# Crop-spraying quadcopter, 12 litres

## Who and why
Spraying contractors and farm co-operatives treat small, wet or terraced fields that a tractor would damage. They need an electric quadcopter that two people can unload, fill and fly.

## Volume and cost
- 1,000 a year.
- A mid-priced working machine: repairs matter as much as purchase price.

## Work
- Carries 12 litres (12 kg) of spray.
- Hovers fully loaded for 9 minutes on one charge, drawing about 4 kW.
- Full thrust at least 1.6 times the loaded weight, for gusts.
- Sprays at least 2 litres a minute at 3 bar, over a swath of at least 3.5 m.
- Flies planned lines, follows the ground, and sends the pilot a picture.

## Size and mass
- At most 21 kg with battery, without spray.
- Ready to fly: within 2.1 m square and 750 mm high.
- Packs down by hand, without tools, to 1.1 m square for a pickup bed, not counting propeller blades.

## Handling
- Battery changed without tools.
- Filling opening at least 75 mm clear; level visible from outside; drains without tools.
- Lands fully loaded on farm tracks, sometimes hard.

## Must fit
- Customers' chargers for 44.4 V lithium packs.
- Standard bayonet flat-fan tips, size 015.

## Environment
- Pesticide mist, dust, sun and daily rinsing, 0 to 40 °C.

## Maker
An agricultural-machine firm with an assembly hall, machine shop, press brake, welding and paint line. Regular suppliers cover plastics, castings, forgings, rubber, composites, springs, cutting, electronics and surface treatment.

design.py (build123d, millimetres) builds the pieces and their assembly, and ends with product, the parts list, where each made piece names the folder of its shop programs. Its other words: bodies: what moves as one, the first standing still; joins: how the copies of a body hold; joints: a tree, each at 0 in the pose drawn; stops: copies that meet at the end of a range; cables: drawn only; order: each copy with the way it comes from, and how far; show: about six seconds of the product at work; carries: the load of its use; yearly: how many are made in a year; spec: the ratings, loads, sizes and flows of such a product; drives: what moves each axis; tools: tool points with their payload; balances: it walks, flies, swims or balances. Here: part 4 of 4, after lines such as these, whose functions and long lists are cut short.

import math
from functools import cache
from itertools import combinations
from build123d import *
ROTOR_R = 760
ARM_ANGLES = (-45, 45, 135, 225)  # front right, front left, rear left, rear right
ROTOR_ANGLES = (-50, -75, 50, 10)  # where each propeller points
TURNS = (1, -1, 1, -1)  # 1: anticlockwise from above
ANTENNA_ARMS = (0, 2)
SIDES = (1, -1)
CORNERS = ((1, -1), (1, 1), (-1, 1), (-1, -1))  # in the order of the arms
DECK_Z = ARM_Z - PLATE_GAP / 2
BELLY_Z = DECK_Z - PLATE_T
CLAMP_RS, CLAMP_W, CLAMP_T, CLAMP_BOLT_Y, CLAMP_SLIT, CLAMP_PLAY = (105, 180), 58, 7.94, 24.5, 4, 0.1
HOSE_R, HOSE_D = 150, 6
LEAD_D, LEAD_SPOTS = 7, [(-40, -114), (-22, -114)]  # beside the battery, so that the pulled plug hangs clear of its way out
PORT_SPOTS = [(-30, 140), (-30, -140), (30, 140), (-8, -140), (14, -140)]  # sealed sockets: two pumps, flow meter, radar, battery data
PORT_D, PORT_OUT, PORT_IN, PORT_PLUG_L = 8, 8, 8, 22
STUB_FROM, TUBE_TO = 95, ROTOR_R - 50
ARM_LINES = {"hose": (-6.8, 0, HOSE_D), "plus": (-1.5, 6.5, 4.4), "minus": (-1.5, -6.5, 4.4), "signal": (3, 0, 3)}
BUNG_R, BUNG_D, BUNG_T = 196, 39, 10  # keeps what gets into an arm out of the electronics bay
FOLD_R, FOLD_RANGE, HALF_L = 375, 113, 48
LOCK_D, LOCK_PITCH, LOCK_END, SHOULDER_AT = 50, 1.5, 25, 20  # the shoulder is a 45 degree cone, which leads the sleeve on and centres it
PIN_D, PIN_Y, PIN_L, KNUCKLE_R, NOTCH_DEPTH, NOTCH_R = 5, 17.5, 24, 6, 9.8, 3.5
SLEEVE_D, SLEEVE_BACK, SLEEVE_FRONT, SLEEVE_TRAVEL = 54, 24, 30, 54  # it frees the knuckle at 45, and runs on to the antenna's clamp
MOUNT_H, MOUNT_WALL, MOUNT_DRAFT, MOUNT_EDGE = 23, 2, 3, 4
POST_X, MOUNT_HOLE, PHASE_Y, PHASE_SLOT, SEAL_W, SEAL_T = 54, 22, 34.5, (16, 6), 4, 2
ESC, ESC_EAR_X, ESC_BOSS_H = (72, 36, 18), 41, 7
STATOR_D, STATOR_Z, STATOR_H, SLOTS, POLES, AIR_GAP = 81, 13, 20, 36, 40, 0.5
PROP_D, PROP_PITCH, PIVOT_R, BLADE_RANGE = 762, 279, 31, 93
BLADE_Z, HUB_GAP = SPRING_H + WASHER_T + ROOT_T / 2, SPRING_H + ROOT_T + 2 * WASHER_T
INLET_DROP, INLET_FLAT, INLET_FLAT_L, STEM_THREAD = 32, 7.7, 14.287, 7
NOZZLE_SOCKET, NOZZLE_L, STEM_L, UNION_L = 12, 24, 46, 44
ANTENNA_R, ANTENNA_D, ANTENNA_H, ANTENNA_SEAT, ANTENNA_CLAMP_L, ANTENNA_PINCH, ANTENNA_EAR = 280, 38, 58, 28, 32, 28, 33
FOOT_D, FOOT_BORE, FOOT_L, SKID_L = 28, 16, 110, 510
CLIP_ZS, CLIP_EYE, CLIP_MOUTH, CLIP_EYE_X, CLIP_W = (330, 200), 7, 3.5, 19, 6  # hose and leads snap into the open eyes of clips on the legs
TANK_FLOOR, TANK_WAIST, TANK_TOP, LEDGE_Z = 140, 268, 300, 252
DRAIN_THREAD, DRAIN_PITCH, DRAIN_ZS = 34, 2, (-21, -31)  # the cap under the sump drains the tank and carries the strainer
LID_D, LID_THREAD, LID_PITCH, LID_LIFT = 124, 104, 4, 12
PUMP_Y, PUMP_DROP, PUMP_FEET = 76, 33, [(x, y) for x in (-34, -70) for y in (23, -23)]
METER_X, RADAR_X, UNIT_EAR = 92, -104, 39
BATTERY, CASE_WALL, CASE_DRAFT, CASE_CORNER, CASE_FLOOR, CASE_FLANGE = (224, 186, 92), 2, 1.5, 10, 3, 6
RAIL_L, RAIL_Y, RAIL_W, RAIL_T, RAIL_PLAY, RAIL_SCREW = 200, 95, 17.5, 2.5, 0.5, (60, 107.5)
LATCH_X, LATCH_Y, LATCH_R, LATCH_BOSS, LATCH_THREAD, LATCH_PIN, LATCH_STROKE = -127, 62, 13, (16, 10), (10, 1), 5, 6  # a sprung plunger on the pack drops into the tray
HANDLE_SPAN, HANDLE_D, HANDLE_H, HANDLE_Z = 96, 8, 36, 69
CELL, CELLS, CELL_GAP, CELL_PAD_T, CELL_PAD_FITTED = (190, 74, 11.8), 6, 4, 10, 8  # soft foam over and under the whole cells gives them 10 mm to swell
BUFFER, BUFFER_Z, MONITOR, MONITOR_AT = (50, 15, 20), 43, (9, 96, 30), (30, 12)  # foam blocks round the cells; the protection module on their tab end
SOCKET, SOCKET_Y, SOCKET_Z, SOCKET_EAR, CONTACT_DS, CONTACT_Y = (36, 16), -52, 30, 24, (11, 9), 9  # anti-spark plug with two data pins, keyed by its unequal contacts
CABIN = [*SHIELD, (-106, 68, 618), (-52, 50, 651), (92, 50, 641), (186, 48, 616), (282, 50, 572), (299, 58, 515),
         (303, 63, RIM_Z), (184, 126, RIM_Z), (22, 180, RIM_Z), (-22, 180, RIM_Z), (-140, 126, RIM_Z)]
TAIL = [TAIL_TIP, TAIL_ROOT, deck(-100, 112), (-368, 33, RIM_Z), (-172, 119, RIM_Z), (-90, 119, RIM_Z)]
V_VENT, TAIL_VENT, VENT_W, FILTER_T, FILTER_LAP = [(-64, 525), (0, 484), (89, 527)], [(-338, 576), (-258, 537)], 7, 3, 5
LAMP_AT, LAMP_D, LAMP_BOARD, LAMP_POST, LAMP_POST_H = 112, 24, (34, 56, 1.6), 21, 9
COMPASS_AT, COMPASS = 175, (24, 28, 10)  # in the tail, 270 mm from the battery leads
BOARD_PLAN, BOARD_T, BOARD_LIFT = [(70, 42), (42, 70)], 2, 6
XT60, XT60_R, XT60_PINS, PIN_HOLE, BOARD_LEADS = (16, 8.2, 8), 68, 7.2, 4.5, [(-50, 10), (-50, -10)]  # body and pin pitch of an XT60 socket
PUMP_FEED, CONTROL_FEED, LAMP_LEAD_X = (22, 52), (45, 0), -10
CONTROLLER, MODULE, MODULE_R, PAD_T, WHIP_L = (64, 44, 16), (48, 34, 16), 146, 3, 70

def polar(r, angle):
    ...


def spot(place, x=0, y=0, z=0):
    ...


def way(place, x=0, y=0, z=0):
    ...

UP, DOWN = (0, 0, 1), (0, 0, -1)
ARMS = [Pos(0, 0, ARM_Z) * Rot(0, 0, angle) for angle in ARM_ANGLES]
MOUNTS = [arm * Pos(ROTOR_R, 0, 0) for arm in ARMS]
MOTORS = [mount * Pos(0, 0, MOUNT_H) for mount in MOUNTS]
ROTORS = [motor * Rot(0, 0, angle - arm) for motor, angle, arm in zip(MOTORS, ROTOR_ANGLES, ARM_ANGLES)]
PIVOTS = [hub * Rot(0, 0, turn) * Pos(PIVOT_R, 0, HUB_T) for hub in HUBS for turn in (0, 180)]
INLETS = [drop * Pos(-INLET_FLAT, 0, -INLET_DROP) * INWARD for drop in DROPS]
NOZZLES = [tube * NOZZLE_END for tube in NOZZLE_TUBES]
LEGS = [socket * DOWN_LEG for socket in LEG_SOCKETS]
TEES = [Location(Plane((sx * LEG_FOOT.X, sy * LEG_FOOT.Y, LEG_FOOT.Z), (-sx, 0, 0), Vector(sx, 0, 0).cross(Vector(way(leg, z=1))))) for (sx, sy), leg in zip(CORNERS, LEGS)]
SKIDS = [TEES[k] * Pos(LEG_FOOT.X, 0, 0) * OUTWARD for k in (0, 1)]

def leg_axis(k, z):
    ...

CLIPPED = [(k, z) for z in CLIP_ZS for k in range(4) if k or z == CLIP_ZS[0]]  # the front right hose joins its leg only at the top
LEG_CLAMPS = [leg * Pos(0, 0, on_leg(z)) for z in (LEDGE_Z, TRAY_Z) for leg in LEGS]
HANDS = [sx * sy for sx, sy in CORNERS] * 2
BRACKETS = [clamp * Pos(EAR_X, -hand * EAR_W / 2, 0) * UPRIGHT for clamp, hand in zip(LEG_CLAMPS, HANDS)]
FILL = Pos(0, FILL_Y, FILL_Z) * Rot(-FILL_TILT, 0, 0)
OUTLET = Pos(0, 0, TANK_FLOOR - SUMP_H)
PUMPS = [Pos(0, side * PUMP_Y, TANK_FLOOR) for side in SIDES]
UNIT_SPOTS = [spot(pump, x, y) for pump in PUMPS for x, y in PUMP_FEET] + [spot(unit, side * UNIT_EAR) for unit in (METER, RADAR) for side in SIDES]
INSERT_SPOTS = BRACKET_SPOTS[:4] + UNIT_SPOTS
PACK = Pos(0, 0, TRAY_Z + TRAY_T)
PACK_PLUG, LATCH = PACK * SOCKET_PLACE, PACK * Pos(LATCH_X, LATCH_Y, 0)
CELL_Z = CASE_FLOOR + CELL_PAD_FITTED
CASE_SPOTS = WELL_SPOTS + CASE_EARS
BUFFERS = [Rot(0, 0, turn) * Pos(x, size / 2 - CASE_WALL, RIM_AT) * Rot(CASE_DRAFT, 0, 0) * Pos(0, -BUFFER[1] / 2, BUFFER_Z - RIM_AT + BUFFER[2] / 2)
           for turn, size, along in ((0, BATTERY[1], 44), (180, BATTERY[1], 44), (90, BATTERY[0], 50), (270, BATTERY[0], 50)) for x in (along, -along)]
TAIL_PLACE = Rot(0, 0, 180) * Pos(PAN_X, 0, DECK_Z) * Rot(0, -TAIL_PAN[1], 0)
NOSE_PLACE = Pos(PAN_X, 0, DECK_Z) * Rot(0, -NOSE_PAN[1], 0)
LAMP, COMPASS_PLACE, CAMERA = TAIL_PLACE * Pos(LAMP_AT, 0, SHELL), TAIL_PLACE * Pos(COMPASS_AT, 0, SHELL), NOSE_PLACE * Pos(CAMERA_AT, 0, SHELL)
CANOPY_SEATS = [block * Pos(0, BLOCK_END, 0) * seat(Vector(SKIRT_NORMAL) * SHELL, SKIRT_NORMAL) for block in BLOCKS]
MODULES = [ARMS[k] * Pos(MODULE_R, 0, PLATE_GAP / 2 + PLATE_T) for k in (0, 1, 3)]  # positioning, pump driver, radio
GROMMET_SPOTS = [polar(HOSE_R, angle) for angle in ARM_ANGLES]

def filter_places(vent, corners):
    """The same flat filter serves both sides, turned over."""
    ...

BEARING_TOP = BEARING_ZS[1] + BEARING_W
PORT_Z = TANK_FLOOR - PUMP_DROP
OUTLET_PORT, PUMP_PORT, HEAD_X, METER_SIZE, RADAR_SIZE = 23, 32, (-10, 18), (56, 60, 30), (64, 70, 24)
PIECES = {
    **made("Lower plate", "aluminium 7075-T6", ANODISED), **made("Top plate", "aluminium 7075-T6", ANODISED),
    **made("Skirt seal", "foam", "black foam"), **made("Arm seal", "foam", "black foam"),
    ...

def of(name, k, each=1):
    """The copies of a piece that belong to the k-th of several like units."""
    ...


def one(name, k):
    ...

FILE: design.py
def every(name, count):
    return of(name, 0, count)


def blade(j):
    return one("Blade ccw" if TURNS[j // 2] > 0 else "Blade cw", j // 4 * 2 + j % 2)


def bracket(j):
    return one("Bracket left" if HANDS[j] > 0 else "Bracket right", j // 2)


FOUR, TWO = range(4), range(2)
ON_ARM = {"Fold tongue": 1, "Lock ring": 1, "Arm tube": 1, "Upper mount": 1, "Phase grommet": 1, "Lower mount": 1, "Mount seal": 1, "Post spacer": 1,
          "Neck screw": 4, "Post bolt": 1, "Speed controller": 1, "Controller screw": 2, "Motor base": 1, "Motor screw": 4, "Stator": 1, "Stator key": 1, "Bearing outer": 2, "Bearing spacer": 1,
          "Preload spring": 1, "Aim screw": 1, "Drop tube": 1, "Drop screw": 1, "Hose stem": 1, "Hose union": 1, "Nozzle tube": 1, "Nozzle body": 1, "Nozzle cap": 1}
ON_ROTOR = {"Bearing inner": 2, "Inner spacer": 1, "Motor shaft": 1, "Motor bell": 1, "Magnet ring": 1, "Shaft shim": 1, "Shaft clip": 1, "Hub": 1, "Hub plate": 1, "Hub screw": 4,
            "Blade bush": 2, "Blade washer": 4, "Wave spring": 2, "Pivot screw": 2}
ON_PACK = {"Battery base": 1, "Battery cover": 1, "Case gasket": 1, "Case insert": len(CASE_SPOTS), "Case screw": len(CASE_SPOTS), "Battery handle": 1, "Handle washer": 2, "Handle screw": 2,
           "Battery socket": 1, "Flange screw": 2, "Vent patch": 1, "Cell pad": 2, "Cell buffer": len(BUFFERS), "Cell stack": 2, "Protection board": 1, "Latch body": 1}
BODIES = {"frame": ["Lower plate-1"], "lid": ["Fill lid-1"], "drain": ["Drain cap-1"], **{f"pump {k + 1}": [one("Pump rotor", k)] for k in TWO},
          "battery": [copy for name, count in ON_PACK.items() for copy in every(name, count)], "latch": ["Latch pin-1"], "plug": ["Battery plug-1"]}
JOINTS = [{"name": "lid", "type": "screw", "on": "frame", "moves": "lid", "at": spot(FILL), "axis": way(FILL, z=1), "pitch": LID_PITCH, "range": [0, 360 * LID_LIFT / LID_PITCH], "comes_out": True}]
JOINTS += [{"name": f"pump {k + 1}", "type": "hinge", "on": "frame", "moves": f"pump {k + 1}", "at": spot(PUMPS[k], -60, 0, -PUMP_DROP), "axis": [1, 0, 0]} for k in TWO]
JOINTS += [
    {"name": "drain", "type": "screw", "on": "frame", "moves": "drain", "at": spot(OUTLET, z=DRAIN_ZS[0]), "axis": DOWN, "pitch": DRAIN_PITCH,
     "range": [0, 360 * (DRAIN_ZS[0] - DRAIN_ZS[1]) / DRAIN_PITCH], "comes_out": True},
    {"name": "battery", "type": "slide", "on": "frame", "moves": "battery", "at": spot(PACK), "axis": [-1, 0, 0], "range": [0, (BATTERY[0] + RAIL_L) / 2], "comes_out": True,
     "after": {"latch": LATCH_STROKE}, "holds_by": ["Latch pin-1", "Battery tray-1"]},
    {"name": "latch", "type": "slide", "on": "battery", "moves": "latch", "at": spot(LATCH), "axis": UP, "range": [0, LATCH_STROKE]},
    {"name": "plug", "type": "slide", "on": "battery", "moves": "plug", "at": spot(PACK_PLUG), "axis": way(PACK_PLUG, x=-1), "range": [0, 15], "loose": True,
     "holds_by": ["Battery plug-1", "Battery socket-1"]}]
STOPS = [{"joint": "battery", "at": 0, "between": ["Battery base-1", "Battery tray-1"]}, *[{"joint": "latch", "at": at, "between": ["Latch pin-1", "Latch body-1"]} for at in (0, LATCH_STROKE)]]
UNSCREWED, BLADES_FOLDED = -360 * SLEEVE_TRAVEL / LOCK_PITCH, 80


def ready_to_fold(k):
    """The sleeve is run back, and both blades are folded to one side."""
    return {f"sleeve {k + 1}": UNSCREWED, f"rotor {k + 1}": ARM_ANGLES[k] - ROTOR_ANGLES[k], f"blade {2 * k + 1}": -BLADES_FOLDED, f"blade {2 * k + 2}": BLADES_FOLDED}


for k in FOUR:
    arm, rotor, sleeve_name = f"arm {k + 1}", f"rotor {k + 1}", f"sleeve {k + 1}"
    BODIES[arm] = [copy for name, each in ON_ARM.items() for copy in of(name, k, each)] + [one(name, 2 * k + 1) for name in ("Fold liner", "Slot trim", "Tube pin")]
    BODIES[rotor] = [copy for name, each in ON_ROTOR.items() for copy in of(name, k, each)]
    BODIES[sleeve_name] = [one("Lock sleeve", k)]
    JOINTS += [
        {"name": f"fold {k + 1}", "type": "hinge", "on": "frame", "moves": arm, "at": spot(ARMS[k], FOLD_R, PIN_Y), "axis": UP, "range": [0, FOLD_RANGE],
         "after": ready_to_fold(k), "holds_by": [one("Lock sleeve", k), one("Fold fork", k)]},
        # The sleeve leaves the tongue's thread after seven turns, slides the rest of the way, and stays on the stub tube while the arm folds
        {"name": sleeve_name, "type": "screw", "on": arm, "moves": sleeve_name, "at": spot(ARMS[k], FOLD_R), "axis": way(ARMS[k], x=1), "pitch": LOCK_PITCH,
         "range": [UNSCREWED, 0], "comes_out": True, "holds_by": [one("Lock ring", k), one("Lock sleeve", k)]},
        {"name": rotor, "type": "hinge", "on": arm, "moves": rotor, "at": spot(MOTORS[k], z=BEARING_TOP / 2), "axis": UP}]
    STOPS += [{"joint": f"fold {k + 1}", "at": at, "between": [one("Fold tongue", k), one("Fold fork", k)]} for at in (0, FOLD_RANGE)]
    STOPS.append({"joint": sleeve_name, "at": 0, "between": [one("Lock sleeve", k), one("Fold fork", k)]})
    for j in (2 * k, 2 * k + 1):
        BODIES[f"blade {j + 1}"] = [blade(j), one("Blade eye", j)]
        JOINTS.append({"name": f"blade {j + 1}", "type": "hinge", "on": rotor, "moves": f"blade {j + 1}", "at": spot(PIVOTS[j], z=BLADE_Z), "axis": UP,
                       "range": [-BLADE_RANGE, BLADE_RANGE], "holds_by": [one("Blade washer", 2 * j + 1), blade(j)]})
        STOPS += [{"joint": f"blade {j + 1}", "at": side * BLADE_RANGE, "between": [blade(j), one("Hub", k)]} for side in SIDES]

# Rotors: 0.095 N m per ampere, 54 A at most; loaded hover takes 81 N and 2.9 N m at 2950 rpm, and 3900 rpm give 145 N. Pumps: 40 W at 3000 rpm
DRIVES = [{"joint": f"rotor {k + 1}", "by": [one("Stator", k), one("Magnet ring", k)], "rated": 3, "peak": 5.2, "speed": 3900 * 6, "brake": False} for k in FOUR]
DRIVES += [{"joint": f"pump {k + 1}", "by": [one("Pump", k), one("Pump rotor", k)], "rated": 0.1, "peak": 0.25, "speed": 3000 * 6, "brake": False} for k in TWO]

MODULE_NAMES = ["Flight controller-1", "Positioning unit-1", "Pump driver-1", "Radio link-1"]
BELLY_SOCKETS = every("Port socket", len(PORT_SPOTS) - 1) + ["Meter socket-1"]
BELLY_PLUGS = every("Port plug", len(PORT_SPOTS) - 1) + ["Meter plug-1"]
JOINS = [["Tail window-1", "Canopy-1", "glue"], ["Lamp lens-1", "Tail pan-1", "glue"], ["Tail trim-1", "Tail pan-1", "glue"], ["Nose trim-1", "Nose pan-1", "glue"],
         ["Cell pad-1", "Battery base-1", "glue"], ["Cell pad-2", "Battery cover-1", "glue"], ["Vent patch-1", "Battery base-1", "glue"], ["Case gasket-1", "Battery base-1", "glue"],
         ["Fill neck-1", "Tank-1", "weld"], ["Tank outlet-1", "Tank-1", "weld"]]  # spin-welded; their weld beads melt away and are not drawn
JOINS += [[copy, "Battery cover-1", "glue"] for copy in every("Cell buffer", len(BUFFERS))] + [[copy, "Lower plate-1", "glue"] for copy in every("Skirt seal", 2)]
JOINS += [[copy, "Battery cover-1", "press"] for copy in every("Case insert", len(CASE_SPOTS))]  # knurled, and set hot
JOINS += [[plug, socket, "press"] for plug, socket in zip(BELLY_PLUGS, BELLY_SOCKETS)]  # these and the arm plugs hold by their sprung contacts, and pull out by hand
JOINS += [[one("Blade eye", j), blade(j), "overmould"] for j in range(len(PIVOTS))]
JOINS += [[copy, "Canopy-1", "glue"] for copy in every("Vent filter", 2) + every("Tail filter", 2)]
JOINS += [[copy, other, "glue"] for copy in every("Cell stack", 2) for other in ("Cell pad-1", "Protection board-1")]
JOINS += [[copy, "Tank-1", "press"] for copy in every("Tank insert", len(INSERT_SPOTS))]  # set hot: the knurl, 0.4 over the pocket, melts into the wall and is not drawn
JOINS += [[one("Hose clip", i), one("Leg", k), "clamp"] for i, (k, _) in enumerate(CLIPPED)]
JOINS += [[one("Antenna clamp", i), one("Stub tube", k), "clamp"] for i, k in enumerate(ANTENNA_ARMS)]
for k in FOUR:
    pairs = [("Stub tube", "Fold fork", "glue"), ("Arm tube", "Fold tongue", "glue"), ("Fold pin", "Fold fork", "press"), ("Upper mount", "Arm tube", "clamp"), ("Lower mount", "Arm tube", "clamp"),
             ("Stator", "Motor base", "glue"), ("Stator key", "Stator", "glue"), ("Motor shaft", "Motor bell", "press"), ("Magnet ring", "Motor bell", "glue"),
             ("Nozzle tube", "Drop tube", "glue"), ("Arm plug", "Arm socket", "press"), ("Tee A", "Leg", "clamp"), ("Tee B", "Leg", "clamp"),
             ("Arm bung", "Stub tube", "press"), ("Arm seal", "Stub tube", "glue"), ("Nozzle body", "Nozzle tube", "press"),  # the nozzle's ferrule is drawn as tightened
             ("Hose union", "Hose stem", "press")]  # a push-in collet with an O-ring, which lets go when pressed
    JOINS += [[one(a, k), one(b, k), how] for a, b, how in pairs]
    JOINS += [[copy, one("Stub tube", k), "clamp"] for copy in of("Arm clamp", k, 2)]
    # The shaft is k5, drawn at its nominal size
    JOINS += [[one("Bearing outer", 2 * k + 1), one("Motor base", k), "glue"]] + [[copy, one("Motor shaft", k), "press"] for copy in of("Bearing inner", k, 2)]
    JOINS += [[copy, one(name, k), "glue"] for copy, name in zip(of("Tube pin", k, 2), ("Fold fork", "Fold tongue"))]
    JOINS += [[copy, one(name, k), "glue"] for copy, name in zip(of("Fold liner", k, 2) + of("Slot trim", k, 2), ("Fold fork", "Fold tongue", "Stub tube", "Arm tube"))]
    JOINS += [[one(name, k), one("Skid", k // 2), "press"] for name in ("Foam foot", "Skid plug")]
    JOINS += [[one("Arm socket", k), "Power board-1", "solder"], [one("Motor fuse", k), "Power board-1", "solder"], [one("Damping pad", k), MODULE_NAMES[k], "glue"], [one("Damping pad", k), "Top plate-1" if k else "Power board-1", "glue"]]


# ---- Order of assembly
def put(copies, side=None, travel=0, **more):
    return {"put": [copies] if isinstance(copies, str) else copies, **({"from": side, "travel": travel} if side else {}), **more}


def group(name, *steps):
    return {"group": name, "steps": list(steps)}


def arm_steps(k):
    out, back = way(ARMS[k], x=1), way(ARMS[k], x=-1)
    lower_bearing, upper_bearing = zip(of("Bearing outer", k, 2), of("Bearing inner", k, 2))
    antenna = []
    if k in ANTENNA_ARMS:
        i = ANTENNA_ARMS.index(k)
        antenna = [put(one("Antenna clamp", i), back, 210), put(one("Antenna bolt", i), way(ARMS[k], y=1), 20),
                   put(one("Antenna nut", i), way(ARMS[k], y=-1), 10), put(one("Antenna", i), UP, 10)]
    return [
        group(f"bell {k + 1}", put(one("Motor bell", k)), put(one("Motor shaft", k), UP, 60), put(one("Magnet ring", k), DOWN, 20)),
        group(f"motor {k + 1}", put(one("Motor base", k)), put(list(upper_bearing), DOWN, 40), put([one("Bearing spacer", k), one("Inner spacer", k)], DOWN, 30),
              put(one("Preload spring", k), DOWN, 15), put(list(lower_bearing), DOWN, 15),
              put(one("Stator", k), UP, 30), put(one("Stator key", k), UP, 12), put(f"@bell {k + 1}", UP, 50),
              put(one("Shaft shim", k), DOWN, 10), put(one("Shaft clip", k), way(ROTORS[k], x=-1), 20)),
        group(f"head {k + 1}", put(one("Upper mount", k)), put(one("Phase grommet", k), UP, 10), put(f"@motor {k + 1}", UP, 15), put(of("Motor screw", k, 4), DOWN, 35)),
        group(f"drop {k + 1}", put(one("Lower mount", k)), put(one("Speed controller", k), UP, 30), put(of("Controller screw", k, 2), UP, 25),
              put(one("Mount seal", k), UP, 10), put(one("Post spacer", k), UP, 10), put(one("Drop tube", k), DOWN, 25), put(one("Drop screw", k), out, 15),
              put(one("Hose stem", k), back, 10), put(one("Hose union", k), back, 20), put(one("Nozzle tube", k), DOWN, 25), put(one("Aim screw", k), back, 10),
              put([one("Nozzle body", k), one("Nozzle cap", k)], way(NOZZLES[k], z=-1), 20)),
        group(f"arm {k + 1}", put(one("Fold fork", k)), put(one("Fold tongue", k), out, 20), put(of("Fold washer", k, 2), way(ARMS[k], y=1), 15), put(one("Fold pin", k), UP, 40),
              put(one("Lock ring", k), out, 30), put(one("Fold liner", 2 * k), back, 60), put(one("Fold liner", 2 * k + 1), out, 50), put(one("Stub tube", k), back, 55),
              put(one("Arm tube", k), out, 45), put(of("Tube pin", k, 2), UP, 10), put(one("Lock sleeve", k), back, 310), *antenna,
              put(one("Arm seal", k), back, 125), put(one("Arm bung", k), back, 115), put(of("Slot trim", k, 2), DOWN, 10),
              put(f"@head {k + 1}", UP, 30), put(f"@drop {k + 1}", DOWN, 30), put(of("Neck screw", k, 4) + [one("Post bolt", k)], DOWN, 35))]


def propeller_steps(k):
    washers = of("Blade washer", k, 4)
    return [put(one("Hub", k), UP, 10), put(of("Blade bush", k, 2), UP, 10), put(of("Wave spring", k, 2), UP, 15), put(washers[::2], UP, 15),
            *[put(f"@blade {j + 1}", UP, 25) for j in (2 * k, 2 * k + 1)], put(washers[1::2], UP, 10), put(one("Hub plate", k), UP, 10),
            put(of("Hub screw", k, 4) + of("Pivot screw", k, 2), UP, 30)]


def bracket_screws(j):
    return put(of("Bracket screw", j, 2), way(BRACKETS[j], y=HANDS[j]), 16)


def pinch_bolt(j):
    return put(one("Pinch bolt", j), way(LEG_CLAMPS[j], y=-HANDS[j]), 28)


def clip_steps(z, travel):
    return [put(one("Hose clip", i), way(LEGS[k], z=1), travel) for i, (k, height) in enumerate(CLIPPED) if height == z]


def tee_steps(k):
    return [put(of("Tee screw", k, 2) + [one("Skid bolt", k)], way(TEES[k], z=1), 35), put(of("Tee nut", k, 2) + [one("Skid nut", k)], way(TEES[k], z=-1), 12)]


INTO_TAIL, INTO_NOSE = way(TAIL_PLACE, z=1), way(NOSE_PLACE, z=1)
FILTERS = list(zip(every("Vent filter", 2) + every("Tail filter", 2), filter_places(V_VENT, CABIN) + filter_places(TAIL_VENT, TAIL), SIDES * 2))
ORDER = [
    *[step for k in FOUR for step in arm_steps(k)],
    group("power", put("Power board-1"), put(every("Arm socket", 4) + every("Motor fuse", 4), UP, 10), put("Damping pad-1", UP, 10), put("Flight controller-1", UP, 20)),
    group("tail", put("Tail pan-1"), put("Lamp lens-1", INTO_TAIL, 15), put("Lamp board-1", INTO_TAIL, 15), put("Compass-1", INTO_TAIL, 15),
          put(of("Post screw", 0, 2) + of("Post screw", 2, 2), INTO_TAIL, 15), put("Tail trim-1", INTO_TAIL, 10)),
    group("nose", put("Nose pan-1"), put("Camera-1", INTO_NOSE, 30), put(of("Post screw", 1, 2), INTO_NOSE, 15), put("Nose trim-1", INTO_NOSE, 10)),
    group("tray", put("Battery tray-1"), put(every("Battery rail", 2), UP, 10), put(every("Rail screw", 4), UP, 15), put(every("Rail nut", 4), DOWN, 10),
          put([bracket(j + 4) for j in FOUR], DOWN, 10), put(every("Tray screw", 4), DOWN, 15), put(every("Tray nut", 4), UP, 20)),
    *[group(f"pump {k + 1}", put([one("Pump", k), one("Pump rotor", k)]), put(one("Pump head", k), (1, 0, 0), 10), put(of("Head screw", k, 4), (1, 0, 0), 38)) for k in TWO],
    group("tank", put("Tank-1"), put(every("Tank insert", len(INSERT_SPOTS)), DOWN, 10), put(["Fill neck-1", "Fill lid-1"], way(FILL, z=1), 15), put(["Tank outlet-1", "Drain cap-1"], DOWN, 15),
          *[put(f"@pump {k + 1}", DOWN, 30) for k in TWO], put(["Flow meter-1", "Terrain radar-1"], DOWN, 30),
          put(every("Unit screw", len(UNIT_SPOTS)), DOWN, 60)),
    *[group(f"hanger {j + 1}", put(one("Leg clamp", j)), put(bracket(j), way(BRACKETS[j], y=HANDS[j]), 10), bracket_screws(j)) for j in FOUR],
    group("case", put("Battery cover-1"), put(every("Case insert", len(CASE_SPOTS)), DOWN, 10), put("Battery socket-1", way(PACK_PLUG, x=1), 15),
          put(every("Flange screw", 2) + ["Battery handle-1"], way(PACK_PLUG, x=-1), 12), put(every("Handle washer", 2), way(PACK_PLUG, x=1), 10),
          put(every("Handle screw", 2), path=[way(PACK_PLUG, x=20), (0, 0, -HANDLE_Z - 10)]), put("Cell pad-2", DOWN, 93),
          *[put(one("Cell buffer", i), way(place, y=-1), 15) for i, place in enumerate(BUFFERS)]),
    group("battery", put("Battery base-1"), put(["Cell pad-1", "Vent patch-1", "Case gasket-1"], UP, 10), put(every("Cell stack", 2), UP, 10), put("Protection board-1", UP, 40),
          put("@case", UP, 93), put(every("Case screw", len(CASE_SPOTS)), DOWN, 10)),
    *[group(f"blade {j + 1}", put(one("Blade eye", j)), put(blade(j), UP, 10)) for j in range(len(PIVOTS))],  # in the mould
    group("canopy", put("Canopy-1"), put("Tail window-1", UP, 30), *[put(copy, way(place, z=side), 10) for copy, place, side in FILTERS]),
    put("Lower plate-1"), put(every("Grommet", len(GROMMET_SPOTS)) + every("Lead grip", 2), UP, 10),
    put(BELLY_SOCKETS + every("Skirt seal", 2), DOWN, 12), put(every("Port nut", len(PORT_SPOTS)), UP, 10),
    put(every("Plate spacer", 4) + every("Canopy block", 4) + every("Board spacer", 4), UP, 10), put(of("Spacer screw", 0, 4) + every("Block screw", 8), DOWN, 10),
    put(every("Leg socket", 4), DOWN, 10), put(every("Socket screw", 12), UP, 10),
    put("@power", UP, 10), put(every("Board screw", 4), UP, 20), put(every("Board nut", 4), DOWN, 10),
    put("@tail", UP, 10), put("@nose", UP, 10), put(every("Pan screw", 6), DOWN, 15), put(every("Pan nut", 6), UP, 10),
    put(every("Root web", 4), UP, 10), put(of("Web screw", 0, 8), DOWN, 10),
    put(every("Arm clamp", 8), UP, 10), put(every("Foot screw", 16) + of("Key screw", 0, 4), DOWN, 10),
    *[put(f"@arm {k + 1}", way(ARMS[k], x=1), 100) for k in FOUR], put(every("Arm plug", 4), UP, 15),
    put("Top plate-1", UP, 10), put(of("Key screw", 1, 4) + every("Plate screw", 8) + every("Clamp bolt", 8) + of("Spacer screw", 1, 4) + of("Web screw", 1, 8), UP, 40),
    put(every("Damping pad", 4)[1:], UP, 10), put(MODULE_NAMES[1:], UP, 10),
    *[step for k in FOUR for step in (put(one("Leg", k), way(LEGS[k], z=1), 40), put(one("Leg bolt", k), way(LEGS[k], y=1), 32), put(one("Leg nut", k), way(LEGS[k], y=-1), 10))],
    *clip_steps(CLIP_ZS[0], 340), *[step for k in FOUR for step in (put(one("Leg clamp", k + 4), way(LEGS[k], z=1), 330), pinch_bolt(k + 4))],
    put("@tray", DOWN, 300), *[bracket_screws(k + 4) for k in FOUR],
    # The craft lies on its back here, and the tank rests on a 12 mm board on the tray until its hangers are pinned
    put("@tank", DOWN, 330), *[step for k in FOUR for step in (put(f"@hanger {k + 1}", way(LEGS[k], z=1), 290), pinch_bolt(k))], put(every("Tank screw", 4), DOWN, 115),
    *clip_steps(CLIP_ZS[1], 200), put(BELLY_PLUGS, DOWN, 10),
    *[put(one("Tee A", k), way(TEES[k], z=1), 15) for k in FOUR], *[put(one("Skid", k), way(SKIDS[k], z=-1), 420) for k in TWO],
    *[put(one("Tee B", k), way(TEES[k], z=-1), 15) for k in FOUR], *[step for k in FOUR for step in tee_steps(k)],
    *[put(one(name, k), way(SKIDS[k // 2], z=SIDES[k % 2]), travel) for name, travel in (("Foam foot", FOOT_L + 5), ("Skid plug", 15)) for k in FOUR],
    put("@battery", (-1, 0, 0), 260), put(["Latch body-1", "Latch pin-1"], UP, 17), put("Battery plug-1", way(PACK_PLUG, x=-1), 15),
    put("@canopy", UP, 100), *[put(one("Canopy screw", k), way(CANOPY_SEATS[k], z=1), 12) for k in FOUR],
    *[step for k in FOUR for step in propeller_steps(k)]]


# ---- Cables and hoses
def run(d, finish, *points):
    return {"d": d, "finish": finish, "through": list(points)}


def via(at, heading, place=Pos(), body="frame"):
    return [body, spot(place, *at), way(place, *Vector(heading).normalized())]


def beside_leg(k, z, side, out=0):
    """A point in line with the clips' eyes. Hoses (side 1) rise on the side toward the craft's end, leads (side -1) go down on the other."""
    sx, sy = CORNERS[k]
    return via(leg_axis(k, z) + Vector(side * sx * CLIP_EYE_X, sy * out, 0), way(LEGS[k], z=-side))


X, HOSE, WIRE = (1, 0, 0), "#e6dfae plastic", "black rubber"
CONTROLLER_Z = DECK_Z + BOARD_LIFT + BOARD_T + PAD_T + CONTROLLER[2] / 2
BOARD_Z, MODULE_Z, PLUG_ROW = DECK_Z + BOARD_LIFT + BOARD_T, PAD_T + MODULE[2] / 2, MODULE[0] / 2 + 1.5
FOLD_GAP, SLACK_END, SLACK_RS = 16, 600, (10, 15, 15, 15, 15, 15, 10)


def through_arm(k, line, start, end):
    """Beyond the fold each line lies in two loose turns, which pay out the 30 to 48 mm that folding takes."""
    y, z, _ = ARM_LINES[line]
    arm, step = f"arm {k + 1}", (SLACK_END - FOLD_R - FOLD_GAP) / (len(SLACK_RS) + 1)
    phase = lambda i: math.degrees(math.atan2(z, y)) + 90 * i
    slack = [via((FOLD_R + FOLD_GAP + i * step, *polar(r, phase(i))), (step, *polar(r * math.pi / 2, phase(i + 1))), ARMS[k], arm) for i, r in enumerate(SLACK_RS, 1)]
    straight = lambda r, body: via((r, y, z), X, ARMS[k], body)
    return [straight(start, "frame"), straight(FOLD_R - FOLD_GAP, "frame"), straight(FOLD_R + FOLD_GAP, arm), *slack, straight(end, arm)]


def hose_up_leg(k):
    """From the flow meter to the top of a leg. The front right hose climbs aslant over the tank's flank."""
    sx, sy = CORNERS[k]
    x = METER_X + 14 * sx * sy
    port = via((x, sy * (METER_SIZE[1] / 2 + 10), 120), (0, sy, 0))
    if sx < 0:
        return [port, via((x, sy * 120, 118), (0, sy, 0)), via((x - 56, sy * 182, 116), (-1, 0, 0)), via((-84, sy * 176, 128), (-1, sy * 0.1, 0.1)), beside_leg(k, 190, 1), beside_leg(k, 338, 1)]
    if sy > 0:
        return [port, via((114, 158, 122), (0.1, 1, 0.05)), beside_leg(k, 190, 1), beside_leg(k, 338, 1)]
    return [port, via((x, -84, 122), (0, -1, 0)), via((42, -122, 122), (-1, -0.1, 0)), via((16, -158, 140), (0.4, -0.6, 0.7)),
            via((86, -205, 252), (0.55, 0.05, 0.9)), beside_leg(k, 322, 1), beside_leg(k, 338, 1)]


def arm_cables(k):
    (sx, sy), place, arm = CORNERS[k], ARMS[k], f"arm {k + 1}"
    side = -sx * sy
    mouth = ROTOR_R - INLET_FLAT - STEM_L + 16 - UNION_L
    tail = lambda line, y, z: [via((680, *ARM_LINES[line][:2]), X, place, arm), via((ROTOR_R - 32, y, z), X, place, arm)]
    return [
        run(HOSE_D, HOSE, *hose_up_leg(k), via((HOSE_R, 0, -42), UP, place), via((HOSE_R, 0, -26), UP, place),
            *through_arm(k, "hose", BUNG_R, mouth - 72), via((mouth - 36, 0, -30), (1, 0, -2.6), place, arm), via((mouth, 0, -MOUNT_H - INLET_DROP), X, place, arm)),
        *[run(ARM_LINES[line][2], colour, via((XT60_R + XT60[1] / 2, y, 2), X, place), via((130, 1.5 + y, ARM_LINES[line][1]), X, place),
              *through_arm(k, line, BUNG_R, SLACK_END + 10), *tail(line, y, -6)) for line, colour, y in (("plus", "red rubber", -XT60_PINS / 2), ("minus", WIRE, XT60_PINS / 2))],
        run(ARM_LINES["signal"][2], "white rubber", via((sx * (CONTROLLER[0] / 2 + 1.5), sy * 13, CONTROLLER_Z), (sx, 0, 0)), via((XT60_R, 14 * side, -3), X, place),
            via((STUB_FROM + 8, 10 * side, 0), (1, -0.1 * side, 0), place), *through_arm(k, "signal", BUNG_R, SLACK_END + 10), *tail("signal", 11, -7)),
        *[run(4.4, colour, via((x, PHASE_Y, MOUNT_H + STATOR_Z - 3), DOWN, MOUNTS[k], arm), via((x, PHASE_Y, 1), DOWN, MOUNTS[k], arm), via((x, PHASE_Y - 15, -14), (0, -1, 0), MOUNTS[k], arm),
              via((x, ESC[1] / 2, -14), (0, -1, 0), MOUNTS[k], arm)) for x, colour in ((-4.5, "blue rubber"), (0, "yellow rubber"), (4.5, "red rubber"))]]


def to_antenna(k):
    return [via((CLAMP_RS[1] - 6, 0, 36), (1, 0, -0.5), ARMS[k]), via((CLAMP_RS[1] + 9, 0, 27.5), (1, 0, -0.8), ARMS[k]), via((CLAMP_RS[1] + 24, 0, 22), X, ARMS[k]),
            via((ANTENNA_R - 52, 0, 22), X, ARMS[k]),
            via((ANTENNA_R - ANTENNA_D / 2, 0, ANTENNA_SEAT + 6), X, ARMS[k])]


def into_port(i):
    """A lead's end on the inside of a belly socket."""
    return [via((*PORT_SPOTS[i], DECK_Z + 14), DOWN), via((*PORT_SPOTS[i], BELLY_Z + PORT_IN), DOWN)]


def from_port(i):
    return via((*PORT_SPOTS[i], BELLY_Z - PORT_OUT - PORT_PLUG_L), DOWN)


def down_leg(k, port, shift=0):
    return [from_port(port), beside_leg(k, 338, -1, -shift), beside_leg(k, 175, -1, -shift)]


def from_controller(x, y):
    return via((x, y, CONTROLLER_Z + CONTROLLER[2] / 2), UP)


def from_plug(x, z):
    return via((x, -SOCKET[0] / 2 - 2, z), (0, -1, 0), PACK_PLUG, "plug")


def battery_lead(i, colour):
    """From the plug's side round the pack's corner and along its flank, up through a grip, and over the board's edge."""
    (x, y), end, level, high = LEAD_SPOTS[i], BOARD_LEADS[1 - i], spot(PACK_PLUG)[2] + 5 - 10 * i, BOARD_Z + 31
    heading = Vector(end[0] - x - 8, end[1] + 70, 0).normalized()
    return run(LEAD_D, colour, from_plug(-17, 5 - 10 * i), via((-100, y + 6, level), X), via((x - 34, y + 2, level + 4), (1, 0, 0.2)), via((x, y, BELLY_Z - 20), UP), via((x, y, DECK_Z + 4), UP),
               via((x + 4, y + 36, high), (0, 1, 0)), via(Vector(*end, high) - heading * 28, heading), via((*end, BOARD_Z), DOWN))

# Rails. 44.4 V: cells, protection module, anti-spark plug, two 8 AWG leads, power board; 100 A in loaded hover, 217 A for seconds, which the 150 A time-lag fuse lets pass.
#   Each speed controller limits itself to 54 A, takes them through an 80 A time-lag fuse from an XT60 socket by two 12 AWG wires, and feeds its motor by three phase wires; it finds the rotor's position from them.
#   The pump driver takes 2 A through a fuse, and gives each pump 12 V, 3.3 A through a belly socket.
# 12 V, 1.5 A: the power board's fused converter feeds the flight controller. Each of its ports has its own current limit: radar, lamp and radio link, and at 5 V
#   positioning unit, compass, camera, flow meter and empty sensor. The camera's second lead goes to the radio link, which sends the video to the pilot.
# Signals: the flight controller drives each speed controller by a white lead, and the pump driver; the antennas reach the positioning unit by coax.
#   It reads the pack's charge, current and heat by CAN through the plug's data pins, and the bus voltage from a divider on the power board: it warns, returns and lands on them.
# Belly sockets. Four pins: 1 is 12 V, 3 is ground, 2 and 4 are data; a lead leaves open the pins that it doesn't need. Five pins: 5 V, ground, two flow signals, empty signal.
# Stop: the motors are disarmed by radio or by failsafe; pulling the battery plug cuts every drive. There are no brakes.
#   A core of the radio link's lead works the stop gate, which cuts all four motor signals without the flight controller's processor; a lost link leaves it as it is.
CABLES = [cable for k in FOUR for cable in arm_cables(k)]
CABLES += [battery_lead(0, WIRE), battery_lead(1, "red rubber")]
for i, s in enumerate(SIDES):
    CABLES += [
        run(12, HOSE, via((0, s * OUTLET_PORT, PORT_Z), (0, s, 0)), via((0, s * (PUMP_Y - PUMP_PORT), PORT_Z), (0, s, 0))),
        run(8, HOSE, via((0, s * (PUMP_Y + PUMP_PORT), PORT_Z), (0, s, 0)), via((30, s * 138, 98), (1, 0, -0.35)), via((64, s * 106, 78), (0.3, -s, -0.35)), via((84, s * 50, 66), (0.3, -s, 0)),
            via((METER_X, s * 16, TANK_FLOOR - METER_SIZE[2] - 10), UP)),
        run(4, WIRE, via((-PLUG_ROW, 8.5 * s, MODULE_Z), (-1, 0, 0), MODULES[1]), *([via((25, 85, 492), (-1, 0.3, 0))] if s > 0 else [via((20, -20, 494), (-0.45, -1, 0))]),
            via((-26, s * 120, 488), (-0.3, s, -0.1)), via((*PORT_SPOTS[i], 466), DOWN), *into_port(i)),
        run(4, WIRE, *down_leg(2 + i, i, -1.5 * i), via((-95, s * 160, PORT_Z + 4), (0, -s, -0.1)), via((-95, s * (PUMP_Y + 25), PORT_Z), (0, -s, 0))),
        *[run(d, finish, via((-CELL[0] / 2, y + s * 14, CELL_Z + 48), (-1, 0, 0), PACK, "battery"), via((-CELL[0] / 2 - 6, y + s * 14, MONITOR_AT[1] + MONITOR[2]), DOWN, PACK, "battery"))
          for d, finish, y in ((2, "copper", -3), (1.5, "white rubber", 2), (2, "copper", 7))],  # each stack's two flat straps, and its balance ribbon
        run(2, "copper", via((-CELL[0] / 2 - 3, MONITOR_AT[0] - MONITOR[1] / 2, SOCKET_Z + 4 * s), (0, -1, 0), PACK, "battery"), via((12, s * CONTACT_Y, 4 * s), (-0.3, -1, 0), PACK_PLUG, "battery"))]
CABLES += [
    run(2.5, WIRE, via((PLUG_ROW, 0, MODULE_Z), X, MODULES[0]), *to_antenna(ANTENNA_ARMS[0])[1:]),
    run(2.5, WIRE, via((-PLUG_ROW, 7, MODULE_Z), (-1, 0, 0), MODULES[0]), via((0, 0, 52), X, ARMS[ANTENNA_ARMS[1]]), *to_antenna(ANTENNA_ARMS[1])),
    *[run(3, WIRE, from_controller(14 * sx, 10 * sy), via((-PLUG_ROW - 50, y, MODULE_Z), X, place), via((-PLUG_ROW, y, MODULE_Z), X, place))
      for (sx, sy), place, y in zip((CORNERS[0], CORNERS[1], CORNERS[3]), MODULES, (-4, -3, 0))],
    run(4, "red rubber", via((*PUMP_FEED, BOARD_Z), UP), via((24, 54, 462), (0.1, 0.15, 1)), via((-PLUG_ROW - 25, 3, MODULE_Z), X, MODULES[1]), via((-PLUG_ROW, 3, MODULE_Z), X, MODULES[1])),
    run(3, "red rubber", via((*CONTROL_FEED, BOARD_Z), UP), via((CONTROLLER[0] / 2 + 1.5, 0, CONTROLLER_Z), (-1, 0, 0))),
    run(3, WIRE, from_controller(-26, 0), via((-70, 0, 496), (-1, 0, 0.3)), via((-32, 0, LAMP_POST_H + 26), X, LAMP), via((LAMP_LEAD_X, 0, LAMP_POST_H + LAMP_BOARD[2]), DOWN, LAMP)),
    run(3, WIRE, from_controller(-26, 8), via((-70, 8, 496), (-1, 0, 0.3)), via((0, -8, LAMP_POST_H + 34), X, LAMP), via((-COMPASS[0] / 2, 0, LAMP_POST_H + 2), X, COMPASS_PLACE)),
    run(3, WIRE, via((-PLUG_ROW, 7, MODULE_Z), (-1, 0, 0), MODULES[2]), via((0, -56, 500), X), via((150, -20, 496), (1, 0.2, 0)), via((-40, 0, 16), (1, 0, -0.3), CAMERA), via((-15, 0, 12), X, CAMERA)),
    run(3, WIRE, from_controller(26, 0), via((70, 0, 496), (1, 0, 0.3)), via((150, 4, 496), X), via((-40, 8, 16), (1, 0, -0.3), CAMERA), via((-15, 8, 12), X, CAMERA)),
    run(3, WIRE, from_plug(-25, 0), via((-104, -120, 338), (1, -0.2, 0)), via((-30, -128, 340), (1, -0.2, 0.1)), via((*PORT_SPOTS[4], BELLY_Z - PORT_OUT - PORT_PLUG_L), UP)),
    run(1.5, "white rubber", via((-CELL[0] / 2 - 3, MONITOR_AT[0] - MONITOR[1] / 2, SOCKET_Z), (0, -1, 0), PACK, "battery"), via((12, 0, 0), (-0.3, -1, 0), PACK_PLUG, "battery")),
    *[run(3, WIRE, via((x, s * CONTROLLER[1] / 2, CONTROLLER_Z + 4), (0, s, 0)), via((PORT_SPOTS[i][0], s * 122, 452), (0, s, 0)), *into_port(i)) for i, x, s in ((2, 12, 1), (3, -12, -1), (4, 6, -1))],
    run(3, WIRE, *down_leg(1, 2), via((96, 160, 133), (0.1, -1, -0.05)),
        via((METER_X, 90, 133), (0, -1, 0)), via((METER_X, METER_SIZE[1] / 2, 133), (0, -1, 0))),
    run(3, WIRE, *down_leg(3, 3, 2), via((-98, -160, 135), (-0.4, 1, -0.25)),
        via((-126, -90, 128), (0, 1, 0)), via((-126, -RADAR_SIZE[0] / 2, 128), (0, 1, 0))),
    run(3, WIRE, via((DRAIN_THREAD / 2, 0, PORT_Z), X), via((METER_X - METER_SIZE[0] / 2, 0, 116), X))]

SPIN = {**{f"rotor {k + 1}": ARM_ANGLES[k] - ROTOR_ANGLES[k] + 1800 * TURNS[k] for k in FOUR}, **{f"pump {k + 1}": 1440 for k in TWO}}
STOWED = {name: value for k in FOUR for name, value in ready_to_fold(k).items() if name.startswith("blade")}
PAYLOAD_KG = 12
product = {
    "name": "Crop-spraying quadcopter", "yearly": 1000, "balances": True,
    "pieces": PIECES, "bodies": BODIES, "joins": JOINS, "joints": JOINTS, "stops": STOPS, "drives": DRIVES, "cables": CABLES, "order": ORDER,
    "tools": [{"on": "Tank-1", "at": [0, 0, (TANK_FLOOR + TANK_WAIST) / 2], "payload_kg": PAYLOAD_KG}],
    "carries": [{"on": ["Tank-1"], "newtons": 10 * PAYLOAD_KG}],
    "show": [{"move": SPIN, "seconds": 4.4, "steady": True}, {"move": STOWED, "seconds": 0.9}, {"move": dict.fromkeys(STOWED, 0), "seconds": 0.9}],
    "spec": {"grams": 19300,
             "volts": 44.4, "watts": 4440, "run_hours": 0.15,  # in loaded hover
             "flows": [{"of": "water", "bar": 0, "in": spot(FILL, z=-10), "out": spot(OUTLET, z=-10), "bore": 9},
                       *[{"of": "water", "bar": 3, "in": spot(inlet, z=STEM_L + 6), "out": spot(nozzle, z=-NOZZLE_L - 12), "bore": 3} for inlet, nozzle in zip(INLETS, NOZZLES)]],
             "loads": [{"on": one("Hub", k), "newtons": 145, "way": UP} for k in FOUR]},
}
